Hello,

We sell engine parts to people who keep older V8 road cars running, and we need our own four-barrel downdraft carburetor with an electric choke. The engines are 5 to 6.6 litres and turn up to 5,500 rpm. We plan on 30,000 a year at a works cost of no more than 110 dollars.

It should pass at least 650 CFM at 1.5 inHg. Two barrels serve idle and cruise. The other two stay shut for the first half of the throttle's travel, and on a cold engine. Flooring the pedal must not make the engine stumble. At 20 °C the choke should be fully open within 6 minutes.

The manifold has four 44 mm holes on a 46 mm square, straight for 20 mm down, and 5/16 in studs at 142.9 x 131.1 mm or, on some engines, 142.9 x 108 mm. Its face stands 35 mm above whatever lies beside it. The air cleaner has a 130.2 mm neck, a base 144 mm across and a 1/4-20 centre stud. Its seat may be at most 95 mm above the manifold. Nothing may reach more than 160 mm sideways from the centreline. Dry mass: 3 kg at most.

Fuel comes through a 3/8 in hose at up to 6 psi, with up to 10% ethanol. The throttle cable has a 1/4 in ball stud and pulls up to 70 mm; the car's return spring pulls about 20 N. We connect two 3/16 in vacuum hoses and one 3/8 in. One small hose, for the ignition advance, must get no vacuum at idle. The choke has switched 12 V on 6.35 mm blades. Under the bonnet it is -15 to 100 °C.

Our works has machining centres, a foundry for sand and pressure casting, presses, welding, automatic lathes, plating and an assembly hall with flow benches. Forgings, mouldings, springs, sintered parts and standard hardware come from suppliers nearby.

Regards

The designer's answer:

**How much air, and how much fuel**

At 1.5 inHg (5.1 kPa) air reaches √(2 x 5,080 / 1.2) = 92 m/s. The manifold's 46 mm spacing limits the barrels: 43 mm bores leave a 3 mm wall. I make the venturi throats 38 mm. Less the booster nozzles and their arms, the four throats leave about 4,100 mm², which is 800 CFM without losses, so 650 CFM needs a flow coefficient of 0.81. With 36 mm throats it would need 0.91, which I don't trust with shafts and plates in the stream.

650 CFM of air takes about 29 g/s of petrol. I use two float bowls, one on each side, so each inlet seat passes 20 cm³/s. Through a 2.4 mm seat that costs about 20 kPa of the pump's 41 kPa.

The same pressure tries to open the shut needle with 41 kPa x 4.5 mm² = 0.185 N. The float displaces 21 cm³, or 15.5 g of petrol, and weighs about 9.5 g with its solder. The 6 g left act at 45 mm against the needle's 8.5 mm, which gives 0.31 N and a margin of 1.7. A 3 mm seat would cut that margin to 1.07.

Dirt could hold a needle open and flood the engine, so a strainer of 0.15 mm gauze is pressed into the inner end of the inlet fitting. The fuel for both bowls meets it at up to 1.2 m/s, which costs about 3 kPa.

**Two castings, with the joint above the fuel**

One layout bolts separate bowls to the sides of a main body. They come off easily, but their gaskets lie below the fuel. I cast both bowls into the body and hang the floats from the lid, the air horn. The only large gasket is then at 55 mm, 8 to 9 mm above the fuel.

Sand casting would leave most passages and outer faces to machining on 30,000 bodies, which the cost aim can't carry. Pressure die casting with side slides forms the barrels, bowls and bosses directly. It asks for draft, walls of a few millimetres, and straight drillings plugged at their mouths. Zinc would cast more easily, but each kilogram of aluminium casting would become about 2.4 kg. There is more than one kilogram of it, so the 3 kg limit decides for A380 aluminium. Zinc stays for the small, finely drilled pieces: boosters, pump nozzle and choke housing.

The flange carries both stud patterns in 8.7 mm holes. The throttle shafts lie only 6 mm above the manifold, so the open plates dip about 16 mm into its straight holes.

**Throttles and the second pair**

At idle, 70 kPa of vacuum on a 43 mm plate is 102 N. An 8 mm shaft, milled down for the plate, sees about 115 MPa at its screw holes. A 6 mm shaft would keep only 1.4 mm of metal on either side of an M3 hole. The shafts are free-cutting steel, ground, with a waist that ends inside the outer bore walls, so full-diameter journals seal there.

A vacuum diaphragm could open the secondaries. It needs its own housing, diaphragm, spring and passages, and the cost aim speaks against it. I use a mechanical link. A dog on the primary shaft moves freely for 49° of the 79° travel, then turns a loose lever. That lever's 32.7 mm arm drives a 10.1 mm arm, so 22.3° opens the secondaries by 78°. They reach their stop 7.6° before full throttle, and a spring in the dog takes up the rest. The same spring yields, from about 360 to 620 Nmm, when a lockout holds the secondaries on a cold engine.

A link alone would open them at any engine speed, and the air signal could collapse. So a weighted, offset air valve sits above the secondary plates and lets the airflow open it. It damps and needn't seal.

**Fuel for cruise, power and a sudden pedal**

The main jets are 2.8 mm. In the primary jets hang rods with 1.9 and 1.2 mm steps, which leave 3.3 or 5.0 mm² free. A piston under manifold vacuum holds each rod down, and its spring starts to lift it below about 17 kPa. A diaphragm power valve would do the same job, but it sits under fuel and can't be changed from above. The passage from well to booster is 3.9 mm, 1.9 times the jet's area, so that the jet does the metering.

The accelerator pump is a rubber cup in a 16 mm well. A 6.2 mm stroke gives 201 mm² x 6.2 mm = 1.2 cm³, and a second hole in its arm gives a longer shot. The cup and needle tips are fluororubber because of the ethanol.

**The choke beside the linkage**

The secondary linkage already reaches 137 mm from the centreline. A choke housing outside it would add more than 40 mm and pass 160 mm. I put it at the front corner beside the levers, where its terminals end at about 139 mm.

A bimetal spiral shuts the plate. A 10 W ceramic disc warms it; a heating wire would need its own thermostat, while the disc limits itself. Both terminals are blades, so the leads can be swapped. That would put 12 V on the spiral and short it through the lever it turns, so a fluororubber sleeve insulates the lever's tang. The tang is 2 mm wide, which leaves the sleeve a wall of 0.46 mm at the tang's corners in the spiral's eye; a 3 mm tang would fill the eye. The spiral turns 2.2° per kelvin, so the 73° of travel needs 33 K. A vacuum piston cracks the plate open after starting. A stepped cam holds a fast idle, and the last 8.5° of throttle forces a shut choke partly open to clear a flooded engine.

**Making and assembling it**

Levers, plates and covers are blanked from strip and bent where needed, which suits the volume and the cost. Jets, seats and needles are turned from brass bar. Rods are bent wire with hairpin clips, and floats are drawn brass halves, soldered. Standard screws, balls, clips, strainer, heater and spiral are bought.

The body gets its plugs, nipples, shafts and plates first, then the secondary linkage, jets, air valve, boosters and pump. The horn is built up upside down with seats, needles and floats, lowered on and screwed down. Step-up pistons go in from above. Pump arm, cam and throttle lever follow on the far side, then the choke housing and cap. Every unit ends on the flow bench.

**Check against the brief**

- 650 CFM: to be tested; it needs a coefficient of 0.81. The largest engine draws at most 6.6 x 5,500 / 2 = 18,150 l/min, or 641 CFM, at full filling.
- Secondaries shut for half the travel: met, they start at 62%.
- Secondaries shut when cold: met; the lockout holds until the choke is about half open.
- No stumble: to be tested.
- Choke open in 6 minutes: I estimate 4 to 5; to be tested.
- Manifold: met, with both stud patterns. The lowest lever screw swings about 27 mm below the face, against 35.
- Air cleaner: met for the seat, at 82 mm against 95, for the stud, with a 1/4-20 thread, for the neck, on a 128.5 mm lip, and for the base. The neck can shift 0.85 mm, so the vent domes are cut back to 2 mm outside a centred 144 mm base, which leaves about 1 mm for the tolerances of base and casting.
- Width: met, 139 mm against 160.
- Mass: about 2.7 kg against 3 as drawn, but not yet shown; the taller boosters and raised roof have to be added to the sum.
- Fuel at 6 psi: met by calculation. The margin is 1.7, or about 1.6 if the arm bears on the edge of the needle's foot.
- Cable: met. The 48 mm arm takes 61 mm of the 70 mm of pull, and its 6.5 mm hole the 1/4 in ball stud. The car's spring adds up to 20 N x 48 mm = 960 Nmm toward idle.
- Hoses: met in size, with two 4.8 mm nipples and one of 9.5 mm for vacuum, and a 3/8 in barb for fuel. Blades: met, both terminals are 6.35 mm wide. The idle screw can raise the plate's upper edge from 9.8 to 11.2 mm above the manifold, so the advance port's lower edge lies at 12 mm. Whether it stays free of vacuum there is to be tested.
- Ethanol and -15 to 100 °C: to be tested.
- 110 dollars: not costed; castings, bought parts and assembly time have to be priced before release. Die castings, stampings and the mechanical link serve it.

Weak spots remain. The booster outlets are only about 6 mm above the fuel, so they may drip beyond roughly 9° of tilt or 0.16 g. Firm braking or steep parking exceeds that, and spilt petrol can burn, so this need is missed. Taller boosters under a raised horn roof must bring the outlets to 12 mm, which holds to about 18° or 0.32 g and covers steep parking. Braking at 0.5 g would ask for 19 mm, where the arms meet the open choke plate. That miss stays open until a lower fuel level or a higher choke plate finds the other 7 mm. What then drips into the barrels is to be tested, as is the later start of the main circuit. Part load looks lean by estimate, so jets, rods and bleeds must be set on the bench. There are no bowl baffles, and no starting circuit for the secondaries. They must be added if fuel surges away from the jets or the engine stumbles as the secondaries open.

**Changes still to draw**

The model below doesn't have the taller boosters yet, nor the other 7 mm for firm braking, and both hold up its release. Raised by 6 mm, the blocks of the secondary boosters would reach 66.5 mm, but the wall of the fuel gallery above them starts at 65.9 mm. So a new place for the gallery and the inlets has to be worked out first, then the roof over the arms and the tubes in the wells.

design.py (build123d, millimetres) builds the pieces and their assembly, and ends with product, the parts list, where each made piece names the folder of its shop programs. Its other words: bodies: what moves as one, the first standing still; joins: how the copies of a body hold; joints: a tree, each at 0 in the pose drawn; flexible: thin and springy; stops: copies that meet at the end of a range; loops: pins that close a linkage; followers: pushed along until they touch; springs: their two ends; order: each copy with the way it comes from, and how far; show: about six seconds of the product at work; stands: false if it is held, hung or bolted down; mounted: what a wall, door or bench holds; set: formed after fitting; part_of: the larger machine; yearly: how many are made in a year; spec: the ratings, loads, sizes and flows of such a product. Part 1 of 3:

FILE: design.py
"""Four-barrel downdraft carburetor with electric choke. Heights count from the manifold face; +x is the front of the engine."""
from math import acos, atan2, cos, degrees, hypot, radians, sin, sqrt, tan

from build123d import *


LIFT = 15  # the levers hang below the manifold face
DRAFT, STOCK, COARSE, NEUTRAL = 1.5, 0.5, {3: 0.5, 4: 0.7, 5: 0.8}, {1: 0.38, 2: 0.43}

# Body
BORE, HALF, BORED = 43, 23, 16  # throttle bores, half their spacing, their machined height
THROAT, THROAT_Z = 38, 38  # primary venturi
BOLTS = [(x * 71.45, s * y) for x in (1, -1) for s in (1, -1) for y in (65.55, 54)]  # square-bore flange, 5/16 in studs, both patterns
STUD_HOLE, NUT_ROOM = 8.7, 9.5  # the rear wall stays this radius clear of its studs, for nut and socket
REAR, FRONT, SIDE = -66, 55, 78
FLANGE, FLOOR, EAVE, PAD, DECK = 11.5, 14, 42.5, 50, 55
MOUNT = PAD + 0.5  # boosters and nozzle stand on gaskets
BARRELS = BORE / 2 + 3.5  # outside of the barrels
PRIMARY, SECONDARY = (HALF, 6), (-HALF, 6)  # throttle shafts, x and z
SHAFT, SHAFT_PLAY, PLATE = 8, 0.05, 1
WAIST, KEY = 0.2, {8: 2.75, 6: 2.2}  # a long shaft is so much thinner between its journals; half the width over its end flats
HORN_SCREWS = [(x, s * y) for x, y in ((-35, 77.5), (31, 72), (50, 55)) for s in (1, -1)] + [(-74, -28), (-74, 38.5)]
OUTLINE = [(-60, -72, 6), (40, -74, 4), (48, -65, -4), (50, -56, 5), (44, 67, 11), (-60, 72, 6)]
LEDGE = [(-74, -28, 5.5), (-62, -38, 3), (-62, 42, 3), (-74, 38.5, 5.5)]

# Fuel circuits
PRIMARY_WELL, PRIMARY_TURN, SECONDARY_WELL = 30, 68, 31  # booster reach and direction
IDLE_TUBE, IDLE_EXIT, PRIMARY_EARS, SECONDARY_EARS, EAR = -5, -10, (7, -14.5), (8, -8), 3.5  # along the booster blocks
PRIMARY_JET, SECONDARY_JET = (-1, 52.5, 25), (-44, 68, FLOOR)
PISTON, PISTON_LIFT, COVER_SCREW = (-1, 44), 5, (5, 51)
FLOAT_Y, FLOAT_PIN, FLOAT_CENTRE, FLOAT_SIZE, FLOAT_DROP = 65.5, (-54, 48), (-9, 38), (55, 27, 15), 8.4
SEAT_X, ARM_Z, NEEDLE_LIFT = -45.5, 44, 1.2
PUMP, PUMP_BORE, PUMP_FLOOR, PUMP_INLET, PUMP_OUTLET, GALLERY_Z = (44, 67), 16, 25, (44, 64), (48, 17), 28.5
NOZZLE, NOZZLE_SCREWS = (48.5, 0), [(48, 23.5), (48, -7)]
AIR_VALVE, AIR_VALVE_OPEN, WEIGHT_Y, WEIGHT = (-25.5, 33.5), 70, 48, 4
VALVE_RELIEF = 0.3  # in the venturi rings, over the air valve's shaft
IDLE_PORT, MIXTURE_SLOPE, MIXTURE_FACE, MIXTURE_HEAD, LOCK_SPRING = (44.5, 3), 45, 25, 44, 12
NIPPLES = [(-36, 13), (36, 4.5)]  # ported and manifold vacuum, y and z; the first stays over the plate's edge in all the idle screw's range
BIG_NIPPLE_Z, CHOKE_FEED = 8, (46, -51)  # the choke takes its vacuum inside the stud rows, where the manifold's gasket seals
PLUG, INLET_PLUG, BOOSTER_PLUG, CYLINDER_PLUG = (7, 3), (15, 4), (4, 2.4), (10, 4)  # seat and length
DISCHARGE, DISCHARGE_Z = BOOSTER_PLUG[0] - 0.1, 3.5  # bore from well to booster, and its height over the gasket
SMALL_NIPPLE, LARGE_NIPPLE = (4.8, 5, 7, 14), (9.5, 9.5, 9.5, 20)  # 3/16 and 3/8 in hose, seat, its depth, and length
JET_BORE, JET_MOUTH, JET_THREAD, SEAT_BORE, SEAT_THREAD, SLOT = 2.8, 5.8, (6, 0.75), 2.4, (8, 1), 1.5
PILOT, FLOAT_WALL, FLOAT_LAP, SOLDER_GAP = 0.8, 0.2, 2, 0.05  # a pilot centres each sealing washer
ROD_STEPS, THREAD_END = [(1.9, 14), (1.2, 6)], {"jet": 7.3, "seat": -9.5, "inlet": -18.5}
EMULSION_TUBE, IDLE_TUBE_SIZE = (4, 3.1, 32), (2.5, 1, 27)  # seat, bore and length

# Air horn
HORN, HORN_TOP, ROOF, SEAT, STUD_Z, TOWER = DECK + 1, 64, 61, 82, 85, 94
RING, NECK = 140, 128.5  # takes the 5-1/8 in (130.2 mm) air cleaner neck
INLET, INLET_END, INLET_HEX, INLET_THREAD, INLET_PITCH = (-51, 71), 91, 20, 15.875, 1.27  # 5/8-20 thread; the hexagon is the next stock bar over 3/4 in

# Linkage: pivots as x and z, pins from their pivots, planes as y
WIRE, EYE, LEVER, CLOSING_LEVER, HEAVY_LEVER = 3, 3.2, 1.5, 2, 2.5
THROTTLE_SET, THROTTLE_RANGE = 14, (-3, 76)  # plates on the fast idle cam; from the idle stop to full open
SECONDARY_SET, SECONDARY_OPEN, PICK_UP = -10, 78, 46.1  # the dog meets the loose lever at this throttle angle
SECONDARY_PIN, LOOSE_PIN, LOOSE_TRAVEL, DOG_TANG = (1.5, 10), (-32, -6.5), 22.3, 129
STOP_PIN, STOP_PIN_Y, STOP_PIN_REACH = (2.5, 16), 88.2, 9  # the secondaries' stop and lock
LOCKOUT, LOCKOUT_LIFT = (-28.3, 27), 23
DOG_Y, LINK_Y, LOOSE_Y, SECONDARY_Y, CLOSING_Y = -107.3, -115.5, -118.5, -122, -131.5
CAM_ROD_Y, TRIP_Y, FAR_ROD_Y, FAR_LEVER_Y = 84.4, 87.4, 92, 97
PUMP_PIVOT, PUMP_CRANK, PUMP_TAIL, PUMP_NOSE, PUMP_LINK = (55, 80.5), (3, -12.5), (15, -24.5), (-10.5, 3), 8.5
PUMP_LONG_STROKE = (11, -20.5)  # second hole of the arm, about as far from the crank as the first
CAM, CAM_PIN, CAM_STEP, CAM_TRAVEL = (3, 27), (-18, 4.5), 12, 55.1
FINGER, FINGER_TURN, FINGER_WIDTH = 19, 141, 4  # of the trip lever
UNLOADING, UNLOADED = 67.5, 26  # from this throttle angle on, the cable arm forces the housing shaft so far open
IDLE_SCREW, IDLE_LUG, THROTTLE_ARM, THROTTLE_KNEE = (98.5, 27), (32, 40.1), (48, 58.5), (-5, 32, 4.5)  # the screw as y and z
CHOKE, CHOKE_SET, CHOKE_PIN = (30.5, 93.5), 22, (7, 14)
COUNTER, COUNTER_SET, INNER_ARM, OUTER_PIN = (-12.5, 68), -6, 18.5, (-13, -15.5)
FLAG_Y, OUTER_Y, LOWER_ROD_Y, END_FLOAT = -8.8, -85.5, -88.5, 0.6

# Choke housing: sizes from its axis and from the back of its cup
HOUSING, HOUSING_Y, CUP, CUP_DEPTH = (55.5, 39.5), -95, 53, 22
HOUSING_SCREWS, VACUUM_PORT = [(-30.5, 4.5), (-15.5, 9.5)], 33
RING_SCREWS, CAP, CAP_TOP, CAP_TURN, RIVET_PITCH, CONTACT = 30.3, 50, 37, 9, 12.3, 0.15
HOUSING_ARM, HOUSING_SET, CHOKE_TRAVEL = 16, 228, 73.4
CRANK, CRANK_SET, TANG, TANG_SET = 8, 172, 17, 62
CYLINDER_TURN, CYLINDER_OFFSET, CYLINDER_Z, CYLINDER_END, PULL_PIN = 303, -8, 7.3, 44, 14
PIVOT_SLOT, POST_SLOT = (1.2, 1.3), (0.6, 6)  # width and depth
FILTER_AT, FILTER = (9, 13), (6, 2)  # lets clean air into the cup

X, Y, Z = Vector(1, 0, 0), Vector(0, 1, 0), Vector(0, 0, 1)
SIDES = (1, -1)
UP = (Align.CENTER, Align.CENTER, Align.MIN)


# ---------------------------------------------------------------- drawing aids

def swing(point, angle, about=(0, 0)):
    """A point turned anticlockwise and set off from a pivot."""
    c, s = cos(radians(angle)), sin(radians(angle))
    return about[0] + c * point[0] - s * point[1], about[1] + s * point[0] + c * point[1]


def xz(point, y):
    return Vector(point[0], y, point[1])


def side(point, y, angle=0):
    """The place of a lever: drawn in its x and y, with its z toward the choke side."""
    return Pos(xz(point, y)) * Rot(90, 0, 0) * Rot(0, 0, angle)


def aim(at, along):
    return Location(Plane(at, z_dir=along))


def belt(circles):
    """The face inside a belt laid anticlockwise round circles (x, y, r); a negative r is a hollow."""
    runs, edges = [], []
    for (x0, y0, r0), (x1, y1, r1) in zip(circles, circles[1:] + circles[:1]):
        out = degrees(atan2(y1 - y0, x1 - x0) - acos((r0 - r1) / hypot(x1 - x0, y1 - y0)))
        runs.append((Vector(swing((r0, 0), out, (x0, y0))), Vector(swing((r1, 0), out, (x1, y1)))))
    for (a, b), (c, _) in zip(runs, runs[1:] + runs[:1]):
        edges += [Edge.make_line(a, b)] + ([Edge.make_tangent_arc(b, b - a, c)] if (c - b).length > 1e-6 else [])
    return Face(Wire(edges))


def oblong(x0, x1, y0, y1, r):
    return [(x0 + r, y0 + r, r), (x1 - r, y0 + r, r), (x1 - r, y1 - r, r), (x0 + r, y1 - r, r)]


def flip(circles, s):
    return [(x, s * y, r) for x, y, r in circles][::s]


def grown(circles, by):
    return [(x, y, r + by) for x, y, r in circles]


def prism(circles, z0, z1, draft=DRAFT, edge=0):
    """A belt's outline at z0 that narrows toward z1, where its edge may be rounded."""
    tip = grown(circles, -abs(z1 - z0) * tan(radians(draft)))
    solid = Solid.make_loft([Pos(0, 0, z) * belt(c).outer_wire() for z, c in ((z0, circles), (z1, tip))], True)
    return solid.fillet(edge, solid.edges().group_by(Axis.Z)[-1 if z1 > z0 else 0]) if edge else solid


def boss(at, along, d, length, draft=DRAFT):
    """A round boss or core pin of diameter d at its root."""
    plane = Plane(at, z_dir=along)
    return Solid.make_cone(d / 2, d / 2 - length * tan(radians(draft)), length, plane) if draft else Solid.make_cylinder(d / 2, length, plane)


def block(x0, x1, y0, y1, z0, z1):
    return Solid.make_box(abs(x1 - x0), abs(y1 - y0), abs(z1 - z0), Plane((min(x0, x1), min(y0, y1), min(z0, z1))))


def arch(centre, r, foot, y0, y1):
    """A round-topped rib along y that widens down to its foot."""
    x, spread = centre[0], r + (centre[1] - foot) * tan(radians(2))
    return Solid.extrude(side((0, 0), y0) * belt([(*centre, r), (x - spread, foot, 0), (x + spread, foot, 0)]), Y * (y1 - y0))


def spun(profile):
    """A solid of revolution about z from (r, z) points."""
    return Solid.revolve(Face(Wire.make_polygon([(r, 0, z) for r, z in profile])), 360, Axis.Z)


def hole(at, along, d, depth, **finish):
    """A drilled hole; finish is ream, or tap with tap_depth and pitch; core is the depth of its cast lead."""
    return dict(at=tuple(Vector(at)), along=tuple(Vector(along).normalized()), d=d, depth=depth, **finish)


def passage(start, end, d, past=1):
    return hole(start, Vector(end) - Vector(start), d, round((Vector(end) - Vector(start)).length + past, 1))


def tapped(at, along, size, length, pitch=None, **more):
    pitch = pitch or COARSE[size]
    return hole(at, along, round((size - pitch) * 4) / 4 if size > 13 else round(size - pitch, 1), length + 3 * pitch, tap=size, tap_depth=length, pitch=pitch, **more)


def small_thread(x, y):
    """Takes a screw of a booster or of the pump nozzle."""
    return {**tapped((x, y, PAD), -Z, 3, 5.3), "depth": 6.1}


def pivot_thread(at, length):
    """Takes a pivot screw, with room for the plain part under its shoulder."""
    return hole(at, -Y, 4.2, 1), tapped(at, -Y, 4, length)


def drills(holes):
    """What the drills, reamers and taps take out."""
    for h in holes:
        r, depth = h.get("ream", h["d"]) / 2, h["depth"]
        mouth = [(h["tap"] / 2, 0), (h["tap"] / 2, h["tap_depth"]), (r, h["tap_depth"])] if "tap" in h else [(r, 0)]
        yield aim(h["at"], h["along"]) * spun([(0, 0), *mouth, (r, depth), (0, depth + 0.6 * h["d"] / 2)])


def core_pins(holes):
    return [boss(Vector(h["at"]) - Vector(h["along"]), h["along"], h["d"] - 0.4, h["core"] + 1, 0.6) for h in holes if "core" in h]


def turned(profile, cuts=(), holes=()):
    """A piece of revolution, less its slots and cross holes."""
    with BuildPart() as piece:
        with BuildSketch(Plane.XZ):
            Polygon(*profile, align=None)
        revolve(axis=Axis.Z)
        for cut in (*cuts, *drills(holes)):
            add(cut, mode=Mode.SUBTRACT)
    part = piece.part
    part.profile, part.holes = profile, holes
    return part


def tube(outer, inner, length):
    with BuildPart() as piece:
        with BuildSketch():
            Circle(outer / 2)
            Circle(inner / 2, mode=Mode.SUBTRACT)
        extrude(amount=length)
    return piece.part


def oversize(d):
    """Radius of what is pressed into a reamed hole."""
    return d / 2 + min(0.045, round(0.0065 * d, 3))


def barbs(d, lead, end):
    """Outline of a pressed seat from its leading end: a lead-in, a barb and a sealing land."""
    r, way = oversize(d), 1 if end > lead else -1
    return [(r - under, lead + way * z) for under, z in ((0.15, 0), (0.15, 0.1), (0, 0.6), (0.08, 0.75), (0, 1.1))] + [(r, end)]


def bend_zone(angle, t, r=1):
    """Flat length of a bend whose inside radius is r thicknesses."""
    return radians(abs(angle)) * (r + NEUTRAL[r]) * t


def folded(flat, t, bends=(), r=1):
    """A blank with its flanges folded. A bend is (where it starts, the way the flange lies, width, angle up)."""
    with BuildPart() as blank:
        extrude(flat, t, dir=Z)
    part = blank.part
    for start, heading, width, angle in reversed(bends):
        here, zone = Pos(start) * Rot(0, 0, heading), bend_zone(angle, t, r)
        pieces = (part - here * block(0, zone, -width / 2 - 0.3, width / 2 + 0.3, 0, t)).solids()
        root, flange = pieces.sort_by(lambda p: p.distance_to((here * Pos(-0.1, 0, t / 2)).position))
        axis = Axis((0, 0, (r + 1) * t), -Y) if angle > 0 else Axis((0, 0, -r * t), Y)
        knee = Solid.revolve(Face.make_rect(width, t, Plane((0, 0, t / 2), x_dir=Y, z_dir=X)), abs(angle), axis)
        part = root + here * knee + here * (Pos(-zone, 0) * here.inverse() * flange).rotate(axis, abs(angle))
    part.flat, part.thickness, part.bends, part.knee = flat.face(), t, bends, r
    return part


def tab(start, heading, width, height, angle=90, t=LEVER, r=1):
    """Adds a tab to the open sketch, and gives its bend; height is what stands beyond the bend."""
    add(Pos(start) * Rot(0, 0, heading) * belt(oblong(-2.5, bend_zone(angle, t, r) + height, -width / 2, width / 2, min(0.8, height))))
    return start, heading, width, angle


def joggle(start, heading, width, angle, run, t=LEVER):
    """Two opposite bends with a run between them."""
    return [(start, heading, width, angle), (swing((bend_zone(angle, t) + run, 0), heading, start), heading, width, -angle)]


def pierce(d, *places):
    with Locations(*places):
        Circle(d / 2, mode=Mode.SUBTRACT)


def keyhole(d, angle, sides=SIDES):
    """Punches a double D hole in the open sketch for a shaft whose first flat faces angle + 90."""
    flats = [Pos(0, s * (KEY[d] + 0.05 + d / 2)) * Face.make_rect(d, d) for s in sides]
    add(Rot(0, 0, angle) * (Face(Wire.make_circle(d / 2 + 0.025)) - flats), mode=Mode.SUBTRACT)


def bent(points, d=WIRE, holes=()):
    """A wire bent through points, on a centre-line radius of one wire."""
    with BuildPart() as piece:
        with BuildLine() as path:
            FilletPolyline(*points, radius=d)
        with BuildSketch(Plane(points[0], z_dir=Vector(points[1]) - Vector(points[0]))):
            Circle(d / 2)
        sweep(path=path.line)
        for cut in drills(holes):
            add(cut, mode=Mode.SUBTRACT)
    part = piece.part
    part.points, part.wire, part.holes = points, d, holes
    return part


def rod(points, first, last, d=WIRE, clips=()):
    """A link in its own plane with both ends bent out by first and last; clips are (end, height, angle) of its cross holes."""
    points = [(x - points[0][0], y - points[0][1]) for x, y in points]
    holes = [hole((*swing((2, 0), angle, points[end]), z), swing((-1, 0), angle), 1, 4.5) for end, z, angle in clips]
    return bent([(*points[0], first), *((*p, 0) for p in points), (*points[-1], last)], d, holes)


def torsion_spring(d, wire, pitch, start, wound, legs):
    """A coil that leaves its first leg at the angle start and winds so many degrees anticlockwise."""
    coil = Helix(pitch, pitch * abs(wound) / 360, d / 2, lefthand=wound < 0)
    ways = [Vector((coil % k).X, (coil % k).Y).normalized() * s for k, s in ((0, -1), (1, 1))]
    tips = [coil @ k + way * leg for k, (way, leg) in enumerate(zip(ways, legs))]
    with BuildPart() as piece:
        with BuildLine() as path:
            add([Edge.make_line(tips[0], coil @ 0), coil, Edge.make_line(coil @ 1, tips[1])])
        with BuildSketch(Plane(tips[0], z_dir=ways[0])):
            Circle(wire / 2)
        sweep(path=path.line)
    part = Part() + piece.part.rotate(Axis.Z, start)
    part.tips = [p.rotate(Axis.Z, start) for p in tips]
    part.coil = d, wire, pitch, start, wound, legs
    return part


def shaft(d, z0, z1, flats, holes, keys=(), waists=()):
    """A ground shaft along z. flats are (from, to, height) on its +y side; keys have a flat on either side; keys and waists are (from, to)."""
    keys = [(a, b, KEY[d]) for a, b in keys]
    with BuildPart() as piece:
        with Locations((0, 0, z0)):
            Cylinder((d - SHAFT_PLAY) / 2, z1 - z0, align=UP)
        for a, b in waists:
            add(Pos(0, 0, a) * tube(d, d - WAIST, b - a), mode=Mode.SUBTRACT)
        for cut in (*(block(-d, d, s * height, s * d, a, b) for s, side_flats in ((1, flats + keys), (-1, keys)) for a, b, height in side_flats), *drills(holes)):
            add(cut, mode=Mode.SUBTRACT)
    part = piece.part
    part.bar, part.flats, part.keys, part.waists, part.holes = (d, z0, z1), sorted(flats + keys), keys, waists, holes
    return part


def machined(casting, cuts):
    with BuildPart() as piece:
        add(casting)
        add(list(cuts), mode=Mode.SUBTRACT)
    return piece.part


# ---------------------------------------------------------------- body

def primary_point(x, y, s):
    """A point of a primary booster, in the plan of the body."""
    px, py = swing((x, y), PRIMARY_TURN, (HALF, HALF))
    return px, s * py


def mixture_point(along, s):
    return xz(swing((along, 0), MIXTURE_SLOPE, IDLE_PORT), s * HALF)


def cylinder_point(along):
    """A point on the axis of the choke's pull-off cylinder."""
    return swing((along, CYLINDER_OFFSET), CYLINDER_TURN)


def wedge(angle):
    """The hollow between two barrels and the wall that joins them."""
    circles = [(34.6, 0, 1.5), (HALF, -HALF, -24.1), (43, -6, 2), (43, 6, 2), (HALF, HALF, -24.1)]
    return [(*swing((x, y), angle), r) for x, y, r in circles]


def along_x(circles, x0, x1, draft=DRAFT):
    """What an end slide forms; the circles are in y and z."""
    return Plane.YZ * prism(circles, x0, x1, draft)


PRIMARY_BAY = [(*primary_point(x, y, 1), r) for x, y, r in ((16, -16, 3), (PRIMARY_WELL, PRIMARY_EARS[1], 4.6), (PRIMARY_WELL + 4, -10, 2.6), (PRIMARY_WELL + 4, 2.5, 2.6), (PRIMARY_WELL, PRIMARY_EARS[0], 4.6), (16, 8, 3))]
PRIMARY_ROOM = [(23.6, -HALF, 22), (46, -30, 6), (46, 30, 6), (23.6, HALF, 22)]
SECONDARY_ROOM = [(-53.4, -46, 7), (-23.6, -48, 5), (-23.6, -HALF, 22.4), (-23.6, HALF, 22.4), (-23.6, 48, 5), (-53.4, 46, 7)]
BOWL = [(-56.5, 58.6, 3), (-18, 52.6, -3), (-9, 50.6, 3), (16, 50.6, 3), (25, 58, -5), (30, 66, 3), (30, 72, 3), (-56.5, 72, 3)]
NUT_ROOMS = [[(*p, NUT_ROOM) for p in pair] for pair in (BOLTS[4:6], BOLTS[6:])]
WEIGHT_LANE = WEIGHT_Y - 0.7, WEIGHT_Y + WEIGHT + 1.3
LOW, TOP = -STOCK, DECK + STOCK

def body_outside():
    with BuildPart() as body:
        extrude(Pos(0, 0, LOW) * belt(OUTLINE), TOP - LOW, dir=Z)
        # both ends are hollowed back to the barrels
        add([along_x(oblong(-74, 58.8, 5.5, EAVE, 2), FRONT + 1, 38), along_x(oblong(69.2, 74.5, 13.5, 22, 2), FRONT + 1, 37), along_x(oblong(-43.5, 43.5, 7.4, EAVE, 2), REAR - 1, -43)], mode=Mode.SUBTRACT)
        add(prism(oblong(-HALF - BARRELS, HALF + BARRELS, -HALF - BARRELS, HALF + BARRELS, BARRELS), 0, PAD, 0))
        add([prism([(*PUMP, 10.9), (36, 59, 3.9)], 22, PAD, 0) & along_x(oblong(50, 80, 22, 60, 1), 31, 56, 1), along_x(oblong(PUMP_OUTLET[1] - 4.3, PUMP_OUTLET[1] + 4.3, GALLERY_Z - 3.5, PAD, 2), 46, 53.5)])
        add(along_x(oblong(PUMP_OUTLET[1] - 3.8, 76, GALLERY_Z - 4.1, GALLERY_Z + 4.1, 2), 37, 60, 0.8).split(Plane((53.3, 0, 0), z_dir=(1, -0.07, 0)), Keep.BOTTOM))
        add([boss((46, 0, BIG_NIPPLE_Z), X, 15.5, FRONT - 46), *(boss((40, y, z), X, 9.4, FRONT - 40) for y, z in NIPPLES)])
        add(boss((-46, 0, 20), -X, 16.8, 30))  # blank boss for a brake booster's vacuum port
        for s in SIDES:
            add(Plane.YZ * prism(oblong(s * 68 - 22, s * 68 + 22, -6, 20.5, 4), REAR - 1, -52, 2, 3), mode=Mode.SUBTRACT)  # the bowls overhang the rear ears
            for e in SIDES:  # flange ears
                ear = prism(flip([(e * x, y, r) for x, y, r in [(41, 50, 5), (74, 52, 6), (74, 71, 6), (41, 72, 5)]][::e], s), LOW, FLOOR, 0)
                add(ear.split(Plane((e * BOLTS[0][0], 0, FLANGE), z_dir=(e * 0.02, 0, 1)), Keep.BOTTOM))
            # metal round the wells and drillings
            add([prism(flip([(*primary_point(PRIMARY_WELL, 0, 1), 6.6), (*primary_point(PRIMARY_WELL, IDLE_TUBE, 1), 5)], s), 5, PAD, 0), prism(flip([(-HALF - SECONDARY_WELL, HALF, 6.6), (-45, HALF, 7)], s), 7, PAD, 0)])
            add([along_x([(s * 21.95, 5.4, 3.2), (s * 44.25, 45, 3.2)], 37, 51.5, 0.8), boss((37, s * 50, 15.7), X, 12, 11)])
            rib = Solid.extrude(side((0, 0), s * HALF + 6) * belt([(46, 3, 0), (54, 3, 0), *((*swing((MIXTURE_FACE, k), MIXTURE_SLOPE, IDLE_PORT), 0) for k in (-4.6, 7)), (46, 26.2, 0)]), -Y * 12)
            add(rib & along_x(oblong(s * HALF - 4.25, s * HALF + 4.25, 0, 25.8, 4), 45, 74, 0.6))
            # side walls: screw boss, bands, seam, plug pad and the foot of the vent dome
            add(boss((-35, s * 77.5, TOP), -Z, 11, 13.5, 0))
            add([block(-49, 26, s * 77, s * 79.2, 48.5, TOP), block(-27, 21, s * 77, s * 79.5, 41.5, 43), block(-49, -48.2, s * 77, s * 78.7, 0, 49), block(-48.5, -35, s * 77, s * 78.5, 0, 10.5)])
            add(side((0, 0), s * 75 + 2.5) * prism([(-51, 11, 0), (-51, 16.5, 0), (-54, 16.5, 0), (-60, 11, 0)], 0, 5, 0))  # gusset of the rear ear
            add(block(REAR - 1, REAR + 5, s * 47, s * 80, 19, 25.4) - boss((REAR + 5, s * 46, 25.4), Y * s, 10, 35, 0), mode=Mode.SUBTRACT)
            add(block(-65, -49, s * 72, s * 78.6, 53, TOP) & prism(grown(OUTLINE, 0.6), 0, TOP, 0))
            add(prism(flip([(-1, 79.5, 2), (5.5, 70, 1), (12, 79.5, 2), (5.5, 73, 10)], s), 48.5, TOP, 0))
        add([prism(room, 19, TOP, 0) for room in NUT_ROOMS], mode=Mode.SUBTRACT)
        add(prism(LEDGE, 50, TOP, 0).split(Plane((REAR, 0, 51), z_dir=(0.04, 0, 1)), Keep.TOP))
        for x, y in HORN_SCREWS[-2:]:
            add(prism([(x, y, 4.2), (REAR + 2, y, 4.4)], EAVE, 53, 0).split(Plane((REAR, 0, EAVE + 0.1), z_dir=(0.02, 0, 1)), Keep.TOP))
            add(along_x([(y, 41.2, 2.6), (y, 45, 3.4)], -42, x - 4, 0.7))
        # choke side: shaft bosses, spring post, housing bosses and a spare boss
        for pivot, d, reach in ((PRIMARY, 17.5, 107), (SECONDARY, 17.5, 100), (SECONDARY, 13.8, 112)):
            add(boss(xz(pivot, -77), -Y, d, reach - 77, 0.8))
        add([side(SECONDARY, -77) * prism([(-12, 5, 4.2), (-10.8, 9.3, 1.4)], 0, 27), side(SECONDARY, -77, 157.4) * prism(oblong(4, 14, -2.8, 2.8, 0.5), 0, 23, 0.7)])
        add([boss(xz(swing(p, 0, HOUSING), -76), -Y, d, 6) for p, d in zip(HOUSING_SCREWS, (12, 8))])
        add([boss((25.5, -77, 24), -Y, 11.5, 8.5), side((0, 0), -77) * prism(oblong(23, 28, 10, 22, 1.5), 0, 6)])
        # throttle side: bosses of shafts, cam and lockout, stops of both throttles, idle screw lug and the rib at the pump
        post = swing((THROTTLE_KNEE[0] - THROTTLE_KNEE[2] - 3.36, THROTTLE_KNEE[1]), THROTTLE_RANGE[1], PRIMARY)
        add([boss(xz(PRIMARY, 77), Y, 13.5, FAR_LEVER_Y - 77.2, 1), *(boss(xz(p, 77), Y, 9.4, 10.3) for p in (CAM, LOCKOUT))])
        add([side((0, 0), 77) * prism([(*SECONDARY, 7.5), (*post, 3.7)], 0, -9.7, 1), boss(xz(post, 77), Y, 7.2, 23, 0.7)])
        add(side(SECONDARY, 86.7) * prism([(*swing((5.7, 0), angle), 1.3) for angle in (46, 76)], 0, -4, 1))
        add(side((0, 0), 77) * prism(oblong(IDLE_LUG[0] - 0.5, IDLE_LUG[1] + 0.4, IDLE_SCREW[1] - 5.3, IDLE_SCREW[1] + 5.3, 2), 0, -27))
        add(prism([(46, 75, 3), (70, 76.5, 1.5)], 22, 49, 0) & along_x(oblong(66, 84, 22, 49, 1), 42, 73, 1))
    return body.part


def body_rooms():
    """What the upper and lower die form."""
    rooms = [prism(PRIMARY_ROOM, TOP, PAD, 2), prism(SECONDARY_ROOM, TOP, PAD, 2), side((0, 0), 49) * prism([(*AIR_VALVE, 3.1), (AIR_VALVE[0], TOP, 3.5)], 0, 98, 0)]
    rooms += [boss((*PUMP, TOP), -Z, PUMP_BORE - 0.35, TOP - PUMP_FLOOR - 1.6, 0.6), boss((*PUMP, PUMP_FLOOR + 2), -Z, 12.4, 2, 2), boss((-76, 0, 20), X, 9.5, 24), boss((40, -61.5, TOP), -Z, 5.5, 10, 3)]
    rooms += [prism(oblong(29, 42, 63, 66, 1), TOP, 48.5, 2)]  # what passes the pump cup drains to the bowl
    rooms += [boss((*PUMP, TOP), -Z, PUMP_BORE + 1.4, 3, 20)]  # lead-in for the cup's lip
    rooms += [prism([c for k in range(4) for c in ((*swing((11.4, 0), 90 * k), 1.5), (*swing((HALF, HALF), 90 * k), -24.1))], LOW, 46, 0.7), *(prism(wedge(90 * k), LOW, 46 + 3.5 * (k % 2), 0.7) for k in range(4))]
    venturi = [(21, BORED), (20.8, 26), (19.5, 34), (THROAT / 2, THROAT_Z), (19.2, 42), (19.7, 46.5), (20.7, PAD)]
    for s in SIDES:
        rooms += [Pos(x, s * HALF) * spun([(0, LOW), (21.3, LOW), *wall, (0, PAD)]) for x, wall in ((HALF, venturi), (-HALF, [(21, BORED), (21.6, PAD)]))]
        steps = [prism(flip(oblong(-70, -48.5, 50, 80, 2), s), FLOOR, 23, 3), prism(flip([(*PRIMARY_JET[:2], 4.8), (PRIMARY_JET[0], 45, 5.2)], s), FLOOR, PRIMARY_JET[2]), prism(flip(oblong(-2, 25, 44, 55.5, 2), s), FLOOR, 19.2),
                 prism(flip(oblong(-40.5, -29.5, 73.5, 85, 5), s), FLOOR, TOP, 0.7), prism(flip([(23, 72, 2.5), (31, 71.3, 4.6), (38, 71, 4), (38, 80, 2), (23, 80, 2)], s), FLOOR, TOP, 0.7)]
        rooms += [prism(flip(BOWL, s), TOP, FLOOR, 1) - steps, prism(flip(PRIMARY_BAY, s), TOP, PAD, 2), prism(flip([(23.8, 48.2, 2.1), (26.5, 47.7, 2.1)], s), PAD, 30, 0.7), boss((39.8, s * 40.8, PAD), -Z, 4, 7, 3)]
        rooms += [prism(flip(oblong(-59.5, -17.2, *WEIGHT_LANE, 2), s), TOP, 23, 0.7) + prism(flip(oblong(-48, -19, 47.75, 52.05, 1.6), s), 23, FLOOR, 0.7)]
        rooms += [prism(flip([(-42, 47.5, 2), (-HALF, HALF, -BARRELS), (-10, 49.5, 2), (10, 49.5, 2), (HALF, HALF, -BARRELS), (35, 50, 2), (35, 72.5, 2), (-34.5, 72.5, 2)], s), LOW, 10.8), boss((31, s * 71.3, 10), Z, 5.8, 27, 0.7), prism(flip([(24.6, 55.5, 2.2), (32, 58.2, 2.6), (25, 58.4, 2.4)], s), 10, 41, 0.7)]
        rooms += [prism(flip([(-61, 49, 3), (-55.3, 48.3, 2.6), (-51, 70.5, 3), (-61, 70.5, 3)], s), LOW, 8)]
    # hollows of the front ears; on the choke side a rib carries the vacuum drilling, which a riser feeds
    rooms += [prism(ear, LOW, 8) for ear in (oblong(41, 64, 49, 73.5, 3), [(44, -70.5, 3), (53, -70.5, 3), (44, -59, 3)], [(61, -59, 3), (61, -52, 3), (55.5, -52, 3)])]
    rooms += [prism([(48, -68, 2.5), (61, -70.5, 3), (60, -59, 2.5), (46, -60, 2)], LOW, 3.5), boss((*CHOKE_FEED, LOW), Z, 3.5, 8.5)]
    # grooves in the manifold face lead vacuum to the step-up pistons (from under the secondaries, which are shut at cruise), the large nipple and the choke
    grooves = [(-3, 42), (-12, 35)], [(-3, -42), (-12, -35)], [(39, -11), (39, 11)], [CHOKE_FEED, (35, -36)]
    return rooms + [prism([(*a, 2), (*b, 2)], LOW, 2) for a, b in grooves]


def body_casting():
    sprue_boss = boss((0, 0, PAD - 1), Z, 13, TOP - PAD + 1)
    return machined(body_outside(), body_rooms() + core_pins(body_holes())) + sprue_boss - boss((0, 0, 45), Z, 7.5, 6, 5)


def plugged_passages():
    """Mouth, end, bore and inward way of each cross drilling that a plug closes: all but the one on the choke side"""
    found = [((FRONT, PUMP_INLET[1], 16.5), (30, PUMP_INLET[1], 16.5), 4), ((54.5, SIDE, GALLERY_Z), (50.2, PUMP_OUTLET[1] + 0.8, GALLERY_Z), 4.5)]
    for s in SIDES:
        found += [((48, s * 50, 15.7), (PRIMARY_JET[0], s * 50, 15.7), 4.2), ((-42, s * SIDE, 4.9), (-HALF - SECONDARY_WELL, s * HALF, 3.7), 4)]
    return [(Vector(a), Vector(b), d, Y * (-a[1] / SIDE) if abs(a[1]) == SIDE else -X) for a, b, d in found]


def idle_passage(s):
    """Its mouth in the manifold face, and its way up past the mixture screw to the booster's pad"""
    top, foot = Vector(*primary_point(PRIMARY_WELL, IDLE_EXIT, s), PAD), mixture_point(6, s)
    up = (top - foot).normalized()
    return foot - up * (foot.Z / up.Z), up


def body_holes():
    holes = [hole((x, y, 0), Z, STUD_HOLE, 12.5, core=9) for x, y in BOLTS] + [tapped((x, y, DECK), -Z, 4, 8.4, core=10) for x, y in HORN_SCREWS]
    for pivot, near, far in ((PRIMARY, -107, FAR_LEVER_Y - 0.2), (SECONDARY, -112, 86.7)):
        holes += [hole(xz(pivot, y), -Y * (y / abs(y)), 7.8, abs(y + 8), ream=SHAFT, core=abs(y) - 76.5) for y in (near, far)]
    for mouth, end, d, way in plugged_passages():
        seat, bore = hole(mouth - way, way, 6.8, 5, ream=PLUG[0]), passage(mouth + (end - mouth).normalized() * 3, end, d)
        holes += [{**seat, "core": 4.5}, {**bore, "core": 12}] if way == -X else [seat, bore]
    for s in SIDES:
        secondary_well = (-HALF - SECONDARY_WELL, s * HALF)
        holes += [{**tapped((x, s * y, z), -Z, JET_THREAD[0], 8.5, JET_THREAD[1], core=8), "depth": 9.7} for x, y, z in (PRIMARY_JET, SECONDARY_JET)]
        holes += [hole((*primary_point(PRIMARY_WELL, 0, s), PAD), -Z, 6.8, 34, core=30), hole((*secondary_well, PAD), -Z, 7.6, 45.5, core=43), hole((*primary_point(PRIMARY_WELL, IDLE_TUBE, s), PAD), -Z, 4.2, 25)]
        holes += [small_thread(*primary_point(PRIMARY_WELL, y, s)) for y in PRIMARY_EARS] + [small_thread(secondary_well[0], s * HALF + y) for y in SECONDARY_EARS]
        inward, (mouth, up) = mixture_point(0, s) - mixture_point(1, s), idle_passage(s)
        holes += [{**tapped(mixture_point(MIXTURE_FACE, s), inward, 5, 14.5), "depth": MIXTURE_FACE - 4}, hole(mixture_point(6, s), inward, 2.5, 8)]
        # the idle passage is drilled from both ends, and its transfer port through the mouth of the throttle bore
        holes += [hole(mouth - up * 1.5, up, DISCHARGE, 5.5, ream=BOOSTER_PLUG[0]), hole(mouth - up, up, 2.9, 32), hole(mouth + up * (PAD / up.Z + 1), -up, 3, 28.5), passage((33.6, s * 19.5, 0), mouth + up * 18, 2.2, 0)]
        holes += [hole((PISTON[0], s * PISTON[1], DECK), -Z, 2.5, 11)]
    holes += [hole((*PUMP_INLET, PUMP_FLOOR), -Z, 4.5, 5), hole((*PUMP_INLET, PUMP_FLOOR), -Z, 2.5, 9), hole((*PUMP_OUTLET, PAD), -Z, 4.5, 14, core=13), hole((*PUMP_OUTLET, PAD), -Z, 2.5, PAD - GALLERY_Z + 1)]
    holes += [small_thread(*p) for p in NOZZLE_SCREWS]
    for y, z in NIPPLES:
        holes += [hole((FRONT, y, z), -X, 4.8, 8.5, ream=5), hole((FRONT, y, z), -X, 2, 17)]
    holes += [hole((FRONT, 0, BIG_NIPPLE_Z), -X, 9.3, 11, ream=9.5, core=8)]
    port, feed = xz(swing(cylinder_point(VACUUM_PORT), 0, HOUSING), -77), Vector(*CHOKE_FEED, 6.5)
    holes += [hole(port, Y, 3, 0.3), passage(port + (port - feed).normalized(), feed, 2.5, 0), hole((25.5, -85.5, 24), Y, 3.5, 8, core=7)]  # the choke's port is spotted for its slanting drill
    holes += [tapped(xz(swing(p, 0, HOUSING), -82), Y, 4, depth, core=depth) for p, depth in zip(HOUSING_SCREWS, (8, 10.5))]
    return holes + [*pivot_thread(xz(CAM, TRIP_Y - 0.1), 7.2), *pivot_thread(xz(LOCKOUT, TRIP_Y - 0.1), 7.2), tapped((IDLE_LUG[1] + 1, *IDLE_SCREW), -X, 5, 12)]


def make_body():
    faced = [block(-90, 90, -SIDE - 40, SIDE + 30, DECK, DECK + 2), block(-90, 90, -SIDE, SIDE, -4, 0)]
    bored = [boss((x * HALF, s * HALF, 0), Z, BORE, BORED, 0) for x in SIDES for s in SIDES] + [boss((*PUMP, DECK), -Z, PUMP_BORE, DECK - PUMP_FLOOR - 1.6, 0)]
    return machined(body_casting(), [*faced, *bored, *drills(body_holes())])


# ---------------------------------------------------------------- air horn

CHOKE_OPENING = [(13.2, -35.6, 8), (31.2, -31.1, 12.5), (31.2, 31.1, 12.5), (13.2, 35.6, 8)]
STUD_CORE = boss((0, 0, HORN), Z, 5, 8.5, 3)
SCREW_SEATS = [(x, y, HORN_TOP + 2 * (x > 40)) for x, y in HORN_SCREWS]
COUNTER_ENDS = {-1: -OUTER_Y - END_FLOAT, 1: TRIP_Y - END_FLOAT}  # faces of the countershaft's bosses
DOME, DOME_TOP, CLEANER_ROOM = (5, 75), 87.5, 144 + 4  # over the seat, the domes stay 2 mm outside the air cleaner's base


def horn_rooms():
    """What the lower die forms: the overhang of the ring, and hollows over floats, boosters and weights."""
    rooms = [prism(oblong(FRONT - 0.5, 90, -48, 48, 2), HORN, 69), prism(SECONDARY_ROOM, HORN, ROOF, 3), prism(PRIMARY_ROOM, HORN, ROOF, 3), boss((*PUMP, HORN), Z, 13, 6, 3)]
    rooms += [prism(oblong(47, 51.5, -35, 35, 2), HORN, 68.5), prism(oblong(-58, -47, -34, 34, 2), HORN, INLET[1] - 5.1), prism([(-58.2, -26, 2), (-58.2, 26, 2), (-63.5, 10, 3), (-63.5, -10, 3)], HORN, 71)]
    for s in SIDES:
        hollows = [(PRIMARY_BAY, ROOF + 0.5), (oblong(-39, 23, 57, 72.5, 3), ROOF), (oblong(-45, -17.6, *WEIGHT_LANE, 1), 72.5), (oblong(-3.5, 17.5, 66.5, 76, 2), 73), ([(30, 52, 3), (45, 42.5, 2), (46, 46, 2), (39, 54 if s > 0 else 59, 3), (30, 54 if s > 0 else 59, 3)], 73),
                   (oblong(1, 9, 70.5, 76, 2), 79.5), (oblong(-3.7, 3.3, 50.6, 63.5, 2), 81), (oblong(-28.5, -22, 59, 64, 2), 75), ([(-43.5, 48, 2), (-39, WEIGHT_LANE[1] - 2, 2), (-42.5, WEIGHT_LANE[1] - 2, 2)], 74), ([(4, 49, 2), (5.6, 49, 2), (5.2, 52, 2), (1, 53, 2)], 74), (oblong(-59.2, -51.5, 56.5, 73, 2), 60)]
        rooms += [prism(flip(outline, s), HORN, z, 2) for outline, z in hollows]
    return rooms


def horn_side_cores(s):
    """Fuel chamber behind each inlet boss, and the lead of the gallery that joins the two."""
    return [boss(xz((INLET[0], INLET[1] - 0.6), s * INLET_END), -Y * s, 13.2, 32.5, 0.6), boss(xz(INLET, s * 59.5), -Y * s, 6.2, 30, 0.6)]

def horn_casting():
    with BuildPart() as horn:
        # flange, with the hoods and ribs that stand on it
        tops = [block(-90, 90, -90, 90, HORN, HORN_TOP), arch(INLET, 5.1, HORN, -70, 70), arch((40, 64), 4, HORN, -80, -64), prism([(-53, -28, 2), (-53, 28, 2), (-62, 14, 2), (-62, -14, 2)], HORN, 74.5)]
        for s in SIDES:
            tops += [arch(INLET, 11.6, HORN, s * 66, s * 80), arch(COUNTER, 6, HORN, s * 61, s * 80), prism(flip(oblong(-63, -37, 52, 71, 6), s), HORN, 79, edge=5),
                     prism(flip(oblong(-7, 22.5, 60, 84, 3), s), HORN, 76, edge=2), prism(flip(oblong(24, 49, 38, 61 if s > 0 else 66.5, 5), s), HORN, 77, edge=3),
                     prism(flip(oblong(-31, -20, 58, 68, 2.5), s), HORN, 79.5, 3, 1), boss((50, s * 55, HORN), Z, 10, 10), Pos(-26, s * 73, HORN_TOP - 0.5) * Sphere(2.8),
                     prism(flip([(-44.5, 47.3, 2.5), (-18.1, 47.3, 2.5), (-18.1, 62, 2.5), (-44.5, 55.5, 2.5)], s), HORN, 75.5, 1, 1.5)]  # the last covers a weight of the air valve
        add(tops)
        add(prism(OUTLINE, HORN, 90, 1), mode=Mode.INTERSECT)
        add([prism(LEDGE, HORN, HORN_TOP), *(boss((-35, s * 77.5, HORN), Z, 11, HORN_TOP - HORN) for s in SIDES)])
        # cleaner ring with its lip and three guide prongs
        ring = spun([(61, HORN_TOP - 1), (RING / 2 + 0.3, HORN_TOP - 1), (RING / 2, SEAT - 0.4), (RING / 2 - 0.4, SEAT), (NECK / 2, SEAT), (NECK / 2 - 0.3, SEAT + 2), (61.6, SEAT + 2)])
        add([ring, prism([(47, -38, 3), (57, -22, 4), (59, 0, 4), (57, 22, 4), (47, 38, 3)], HORN_TOP - 1, 72)])
        prong = Solid.make_loft([Pos(0, 0, z) * belt(c).outer_wire() for z, c in ((SEAT + 2, oblong(57.5, 63.7, -2, 2, 1)), (91.8, oblong(60.2, 63, -1.2, 1.2, 1)))], True)
        add([Rot(0, 0, angle) * (prism(oblong(57, 64.2, -2.5, 2.5, 1.5), HORN_TOP - 1, SEAT + 2, 1) + prong) for angle in (0, 152, -152)])
        # choke tower, rising toward the front, and the step-up towers
        skyline = belt([(0, 60, 0), (50, 60, 0), (50, 106.5, 0), (18, TOWER + 0.5, 0), (8, TOWER + 0.5, 0), (6, STUD_Z, 0), (0, STUD_Z, 0)])
        add(prism(grown(CHOKE_OPENING, 3.6), HORN_TOP - 1, 107, 0.7) & Solid.extrude(side((0, 0), 60) * skyline, -Y * 120))
        for s in SIDES:
            add(arch(CHOKE, 5.5, HORN_TOP - 1, s * 44, s * 52) & prism(oblong(10, 50, -50.6, 50.6, 2), HORN_TOP - 1, 101, 1))
            add(prism(flip([(32.5, 49.5, 0.5), (35.8, 49.5, 0.5), (35.8, 50.5, 0.5), (32.5, 53, 0.5)], s), 76, SEAT + 2))  # web from this boss to the lip, so that the die has no knife edge
            add([prism(flip([(*PISTON, 7.5), (7, 44, 2.5), (*COVER_SCREW, 4.6), (-2, 51, 5.5)], s), HORN_TOP - 1, TOWER, 1), prism(flip(oblong(-6.5, 6.5, 50, 62.6, 1.5), s), HORN_TOP - 1, TOWER, 1)])
            # bowl vent dome on its pad
            pad = prism(flip(oblong(-7.5, 20, 70, 84.3, 1.5), s), HORN, 67)
            dome = prism([(DOME[0] + dx, s * DOME[1], 8.5) for dx in (-0.1, 0.1)], HORN, DOME_TOP, 1, 4) - boss((0, 0, SEAT - 0.5), Z, CLEANER_ROOM, 10, -DRAFT)
            add([pad, arch((DOME[0], 75.5), 8.3, HORN, s * 75, s * 85) & prism(oblong(-20, 30, -83.7, 83.7, 2), HORN, 90, 0.6), dome])
            add(boss((DOME[0], s * (DOME[1] + 1.5), DOME_TOP), -Z, 4, 0.3, 10), mode=Mode.SUBTRACT)
            # inlet and countershaft bosses
            add([boss(xz(INLET, s * 75), Y * s, 23.3, INLET_END - 75, 1), boss(xz(COUNTER, s * 77), Y * s, 12, COUNTER_ENDS[s] - 77, 1)])
        add([arch(PUMP_PIVOT, 4.2, HORN, 64, 74) & prism(oblong(45, 65, 64.5, 73.5, 1), HORN, 90, 0.6), boss((*PUMP, HORN), Z, 10, 11)])  # pump post and stem guide
        add([prism(room, HORN, 90, -1) for room in NUT_ROOMS], mode=Mode.SUBTRACT)
        add([*horn_rooms(), prism([(-35, -34, 10), (-17.5, -28, 16), (-17.5, 28, 16), (-35, 34, 10)], TOWER + 1, HORN, 1)], mode=Mode.SUBTRACT)
        add(boss((0, 0, HORN), Z, 10.4, STUD_Z - HORN, 0.7))
        add(STUD_CORE, mode=Mode.SUBTRACT)
        ledge = prism(oblong(42, 50, -6, 6, 1), HORN, CHOKE[1] + 4.75, 0.7)  # stop of the shut choke plate
        add([prism(CHOKE_OPENING, HORN_TOP, 110, -0.7) - ledge, prism(CHOKE_OPENING, HORN_TOP, HORN, 0.7) - ledge], mode=Mode.SUBTRACT)
        for s in SIDES:
            add([prism(flip([(*PISTON, 1.7), (*PRIMARY_JET[:2], 1.7)], s), TOWER, TOWER - 10), prism(flip(oblong(-3, 2.6, 56.8, 60.3, 1), s), TOWER, 81)], mode=Mode.SUBTRACT)  # slot of the rod, and bowl vent
            add(prism(oblong(FLOAT_PIN[0] - 2.8, FLOAT_PIN[0] + 2.8, s * FLOAT_Y - 4.1, s * FLOAT_Y + 4.1, 1), ROOF, 45.3))  # float lug
            add([boss((50, s * 55, HORN_TOP + 2), Z, 8.5, 25, -2), *horn_side_cores(s)], mode=Mode.SUBTRACT)
        add(core_pins(horn_holes()), mode=Mode.SUBTRACT)
    return horn.part


def horn_holes():
    holes = [hole((x, y, z), -Z, 4.5, z - HORN + 1, **{"core": 8} if z > HORN_TOP else {}) for x, y, z in SCREW_SEATS]
    holes += [{**tapped(xz(INLET, -INLET_END), Y, INLET_THREAD, 19.5, INLET_PITCH), "depth": 22}, hole(xz(INLET, INLET_END), -Y, 14.75, 6, ream=INLET_PLUG[0]), *(hole(xz(INLET, s * INLET_END), -Y * s, 6.7, INLET_END + 1) for s in SIDES)]
    holes += [hole(xz(COUNTER, s * y), -Y * s, 5.8, y - 54, ream=6, core=y - 63) for s, y in COUNTER_ENDS.items()]
    holes += [tapped((0, 0, STUD_Z), -Z, 6.35, 13, 1.27, core=16.5), hole((*PUMP, 67), -Z, 4.2, 7), *pivot_thread(xz(PUMP_PIVOT, 73.3), 10.5)]  # 1/4-20 air cleaner stud
    for s in SIDES:
        piston = (PISTON[0], s * PISTON[1], TOWER)
        holes += [hole(piston, -Z, 7.8, 18.6, ream=8, core=18), hole(piston, -Z, 6, 30, core=29), hole((PISTON[0], s * PISTON[1], HORN), Z, 2.5, 9), hole((PRIMARY_JET[0], s * PRIMARY_JET[1], TOWER - 10), -Z, 2.5, 4)]
        holes += [tapped((COVER_SCREW[0], s * COVER_SCREW[1], TOWER), -Z, 3, 8.3), hole((14, s * 54, HORN_TOP), -Z, 5, 9), tapped((SEAT_X, s * FLOAT_Y, HORN), Z, SEAT_THREAD[0], 13.5, SEAT_THREAD[1], core=6)]
        holes += [hole(xz(FLOAT_PIN, s * (FLOAT_Y + 4)), -Y * s, 1.9, 9.5, ream=2.03), hole(xz(CHOKE, s * 51), -Y * s, 5.8, 10, ream=6)]
    return holes


def make_air_horn():
    return machined(horn_casting(), drills(horn_holes()))


def make_horn_gasket():
    with BuildSketch() as flat:
        add([belt(OUTLINE), belt(LEDGE), *(belt([(-35, s * 77.5, 5.5), (-35, s * 72, 6)]) for s in SIDES)])
        for s in SIDES:
            add([belt(flip(PRIMARY_BAY, s)), belt(flip([(-55.8, 59.4, 3), (-16, 53.4, -3), (-8, 52, 3), (16, 52, 3), (16, 69, 3), (-55.8, 69, 3)], s)), belt(flip(oblong(-54, -17.2, *WEIGHT_LANE, 2), s))], mode=Mode.SUBTRACT)
            pierce(3, (PISTON[0], s * PISTON[1]))
        add([belt(room) for room in (PRIMARY_ROOM, SECONDARY_ROOM, *NUT_ROOMS)], mode=Mode.SUBTRACT)
        pierce(4.2, *HORN_SCREWS)
        pierce(13, PUMP)
    return folded(flat.sketch, HORN - DECK)



def booster_casting(well, ears, tall, tube_z, hand=1):
    """Booster tube on the barrel's axis, joined by an arm to the block that is screwed over the fuel well."""
    low, high = tube_z
    with BuildPart() as booster:
        add(spun([(4.6, low - 0.01), (6.1, low - 0.01), (6.6, 0), (6.1, high), (5.2, high), (4, 3)]))
        add([prism(oblong(4.7, well, -3, 3, 1), 0, DISCHARGE_Z + 3, edge=0.7), prism([(well, hand * y, 4) for y in ears], 0, EAR), prism(flip(tall, hand), 0, 10, 1)])
        add(core_pins(booster_holes(well, ears)), mode=Mode.SUBTRACT)
    return booster.part


def booster_holes(well, ears, hand=1):
    holes = [hole((well, hand * y, EAR), -Z, 3.4, EAR + 1) for y in ears] + [hole((well + 5.5, 0, DISCHARGE_Z), -X, DISCHARGE, 3, ream=BOOSTER_PLUG[0]), hole((well + 5.5, 0, DISCHARGE_Z), -X, DISCHARGE, well + 2.5)]
    return holes + [hole((well, 0, 0), Z, 5.8, DISCHARGE_Z + 1, core=DISCHARGE_Z + 1), hole((well, 0, 0), Z, 3.8, 8.7, ream=4, core=8), hole((well, 0, 10), -Z, 1, 3)]


PRIMARY_BLOCK = [(PRIMARY_WELL, -8, 3.5), (PRIMARY_WELL + 3.5, -2, 2), (PRIMARY_WELL + 3.5, 2, 2), (PRIMARY_WELL - 3, 2, 2), (PRIMARY_WELL - 3, -2, 2)]
SECONDARY_BLOCK = oblong(SECONDARY_WELL - 5, SECONDARY_WELL + 5.5, -5, 5, 2.5)


def primary_casting(hand):
    return booster_casting(PRIMARY_WELL, PRIMARY_EARS, PRIMARY_BLOCK, (THROAT_Z - MOUNT, 10), hand)


def primary_holes(hand):
    idle_tube = Vector(PRIMARY_WELL, hand * IDLE_TUBE, 0)
    return booster_holes(PRIMARY_WELL, PRIMARY_EARS, hand) + [hole(idle_tube, Z, 2.4, 8, ream=2.5), hole(idle_tube + Z * 10, -Z, 1, 3), passage((PRIMARY_WELL, hand * (IDLE_EXIT - 0.5), -0.7), idle_tube + Z * 7, 1.5, 0)]


def make_primary_booster(hand):
    return machined(primary_casting(hand), drills(primary_holes(hand)))


def secondary_casting():
    """Its venturi ring traps the air valve's shaft, and is the stop of the shut plates."""
    foot = AIR_VALVE[1] + 3.05 - MOUNT
    with BuildPart() as booster:
        add(booster_casting(SECONDARY_WELL, SECONDARY_EARS, SECONDARY_BLOCK, (0, 17.5)))
        add(spun([(20, foot), (21.15, foot), (21.35, 0), (21.2, 5), (20.2, 5), (19, 0)]))
        add(Pos(SECONDARY[0] - AIR_VALVE[0], 0) * block(-2.5, 2.5, -HALF, HALF, foot, foot + VALVE_RELIEF), mode=Mode.SUBTRACT)
    return booster.part


def make_secondary_booster():
    return machined(secondary_casting(), drills(booster_holes(SECONDARY_WELL, SECONDARY_EARS)))


def pad_gasket(outlines, screws, openings):
    with BuildSketch() as flat:
        add([belt(circles) for circles in outlines])
        pierce(3.2, *screws)
        add(openings, mode=Mode.SUBTRACT)
    return folded(flat.sketch, MOUNT - PAD)


def disc(d, x, y):
    return Pos(x, y) * Face(Wire.make_circle(d / 2))


def make_primary_gasket():
    ears = [(PRIMARY_WELL, y) for y in PRIMARY_EARS]
    return pad_gasket([[(*p, 4) for p in ears], PRIMARY_BLOCK], ears, [belt([(PRIMARY_WELL, 0, 3), (PRIMARY_WELL, IDLE_TUBE, 1.5)]), disc(2.6, PRIMARY_WELL, IDLE_EXIT)])


def make_secondary_gasket():
    ears = [(SECONDARY_WELL, y) for y in SECONDARY_EARS]
    return pad_gasket([[(*p, 4) for p in ears], SECONDARY_BLOCK], ears, disc(6, SECONDARY_WELL, 0))


def pressed_tube(seat, bore, length, holes=()):
    """Drawn tube 0.1 over its seat, with barbs at its top; open tip"""
    r = seat / 2 + 0.05
    return turned([(bore / 2, length), *barbs(seat, length, length - 4.3), (r, length - 4.8), (r, 0), (bore / 2, 0)], holes=holes)


def make_emulsion_tube():
    return pressed_tube(*EMULSION_TUBE, [hole((*swing((2.5, 0), 90 * k), z), swing((-1, 0), 90 * k), 1, 5.5) for k, z in enumerate((4, 9, 14))])


def make_idle_tube():
    return pressed_tube(*IDLE_TUBE_SIZE)


def make_plug(d, length):
    return turned([(0, 0), *barbs(d, 0, -length), (0, -length)])


def make_passage_plug():
    """Dimpled on its outer face."""
    r, length = oversize(PLUG[0]), PLUG[1]
    return turned([(0, 0), (r - 0.2, 0), (r, -0.4), (r, -length), (1.8, -length), (0, 1 - length)])


def slot(z0, z1, width=SLOT):
    return block(-6, 6, -width / 2, width / 2, z0, z1)


def make_main_jet():
    tip = THREAD_END["jet"]
    return turned([(1.75, tip), (2.6, tip), (3, tip - 0.4), (3, 1.3), (2.5, 1.3), (2.5, 0), (4, 0), (4, -2.5), (JET_MOUTH / 2, -2.5), (JET_BORE / 2, (JET_MOUTH - JET_BORE) / 2 - 2.5), (JET_BORE / 2, 1), (1.75, 1.2)], [slot(-2.5, -1.5)])


def make_step_up_piston():
    return turned([(0, 14), (3.3, 14), (3.97, 13.3), (3.97, 0), (0, 0)], holes=[hole((0, 4, 3), -Y, 2.05, 9)])


def make_metering_rod():
    reach, tip = PRIMARY_JET[1] - PISTON[1], PRIMARY_JET[2] - 3 - (TOWER - 3)
    with BuildPart() as piece:
        add(bent([(0, -2, 0), (0, reach, 0), (0, reach, tip)], 2))
        add([Pos(0, reach, tip) * tube(4, d, length) for d, length in ROD_STEPS], mode=Mode.SUBTRACT)
    part = piece.part
    part.points, part.wire, part.holes = [(0, -2, 0), (0, reach, 0), (0, reach, tip)], 2, ()
    return part


def make_piston_cover():
    with BuildSketch() as flat:
        add(belt([(0, 0, 4.2), (-6.5, 1.5, 4), (PISTON[0] - COVER_SCREW[0], PISTON[1] - COVER_SCREW[1], 5.5)]))
        pierce(3.3, (0, 0))
    return folded(flat.sketch, 0.8)


def make_mixture_screw():
    head = MIXTURE_HEAD
    flutes = [Rot(0, 0, 15 * k) * Pos(4.35, 0) * Rot(0, 0, 45) * block(-0.25, 0.25, -0.25, 0.25, -6.5, 0) for k in range(24)]
    return turned([(0, head - 1.5), (0.5, head - 1.5), (1.6, head - 6), (1.6, head - 13), (2, head - 13), (2.5, head - 13.5), (2.5, 0), (4.25, 0), (4.25, -6.5), (0, -6.5)], [slot(-6.5, -5), *flutes])
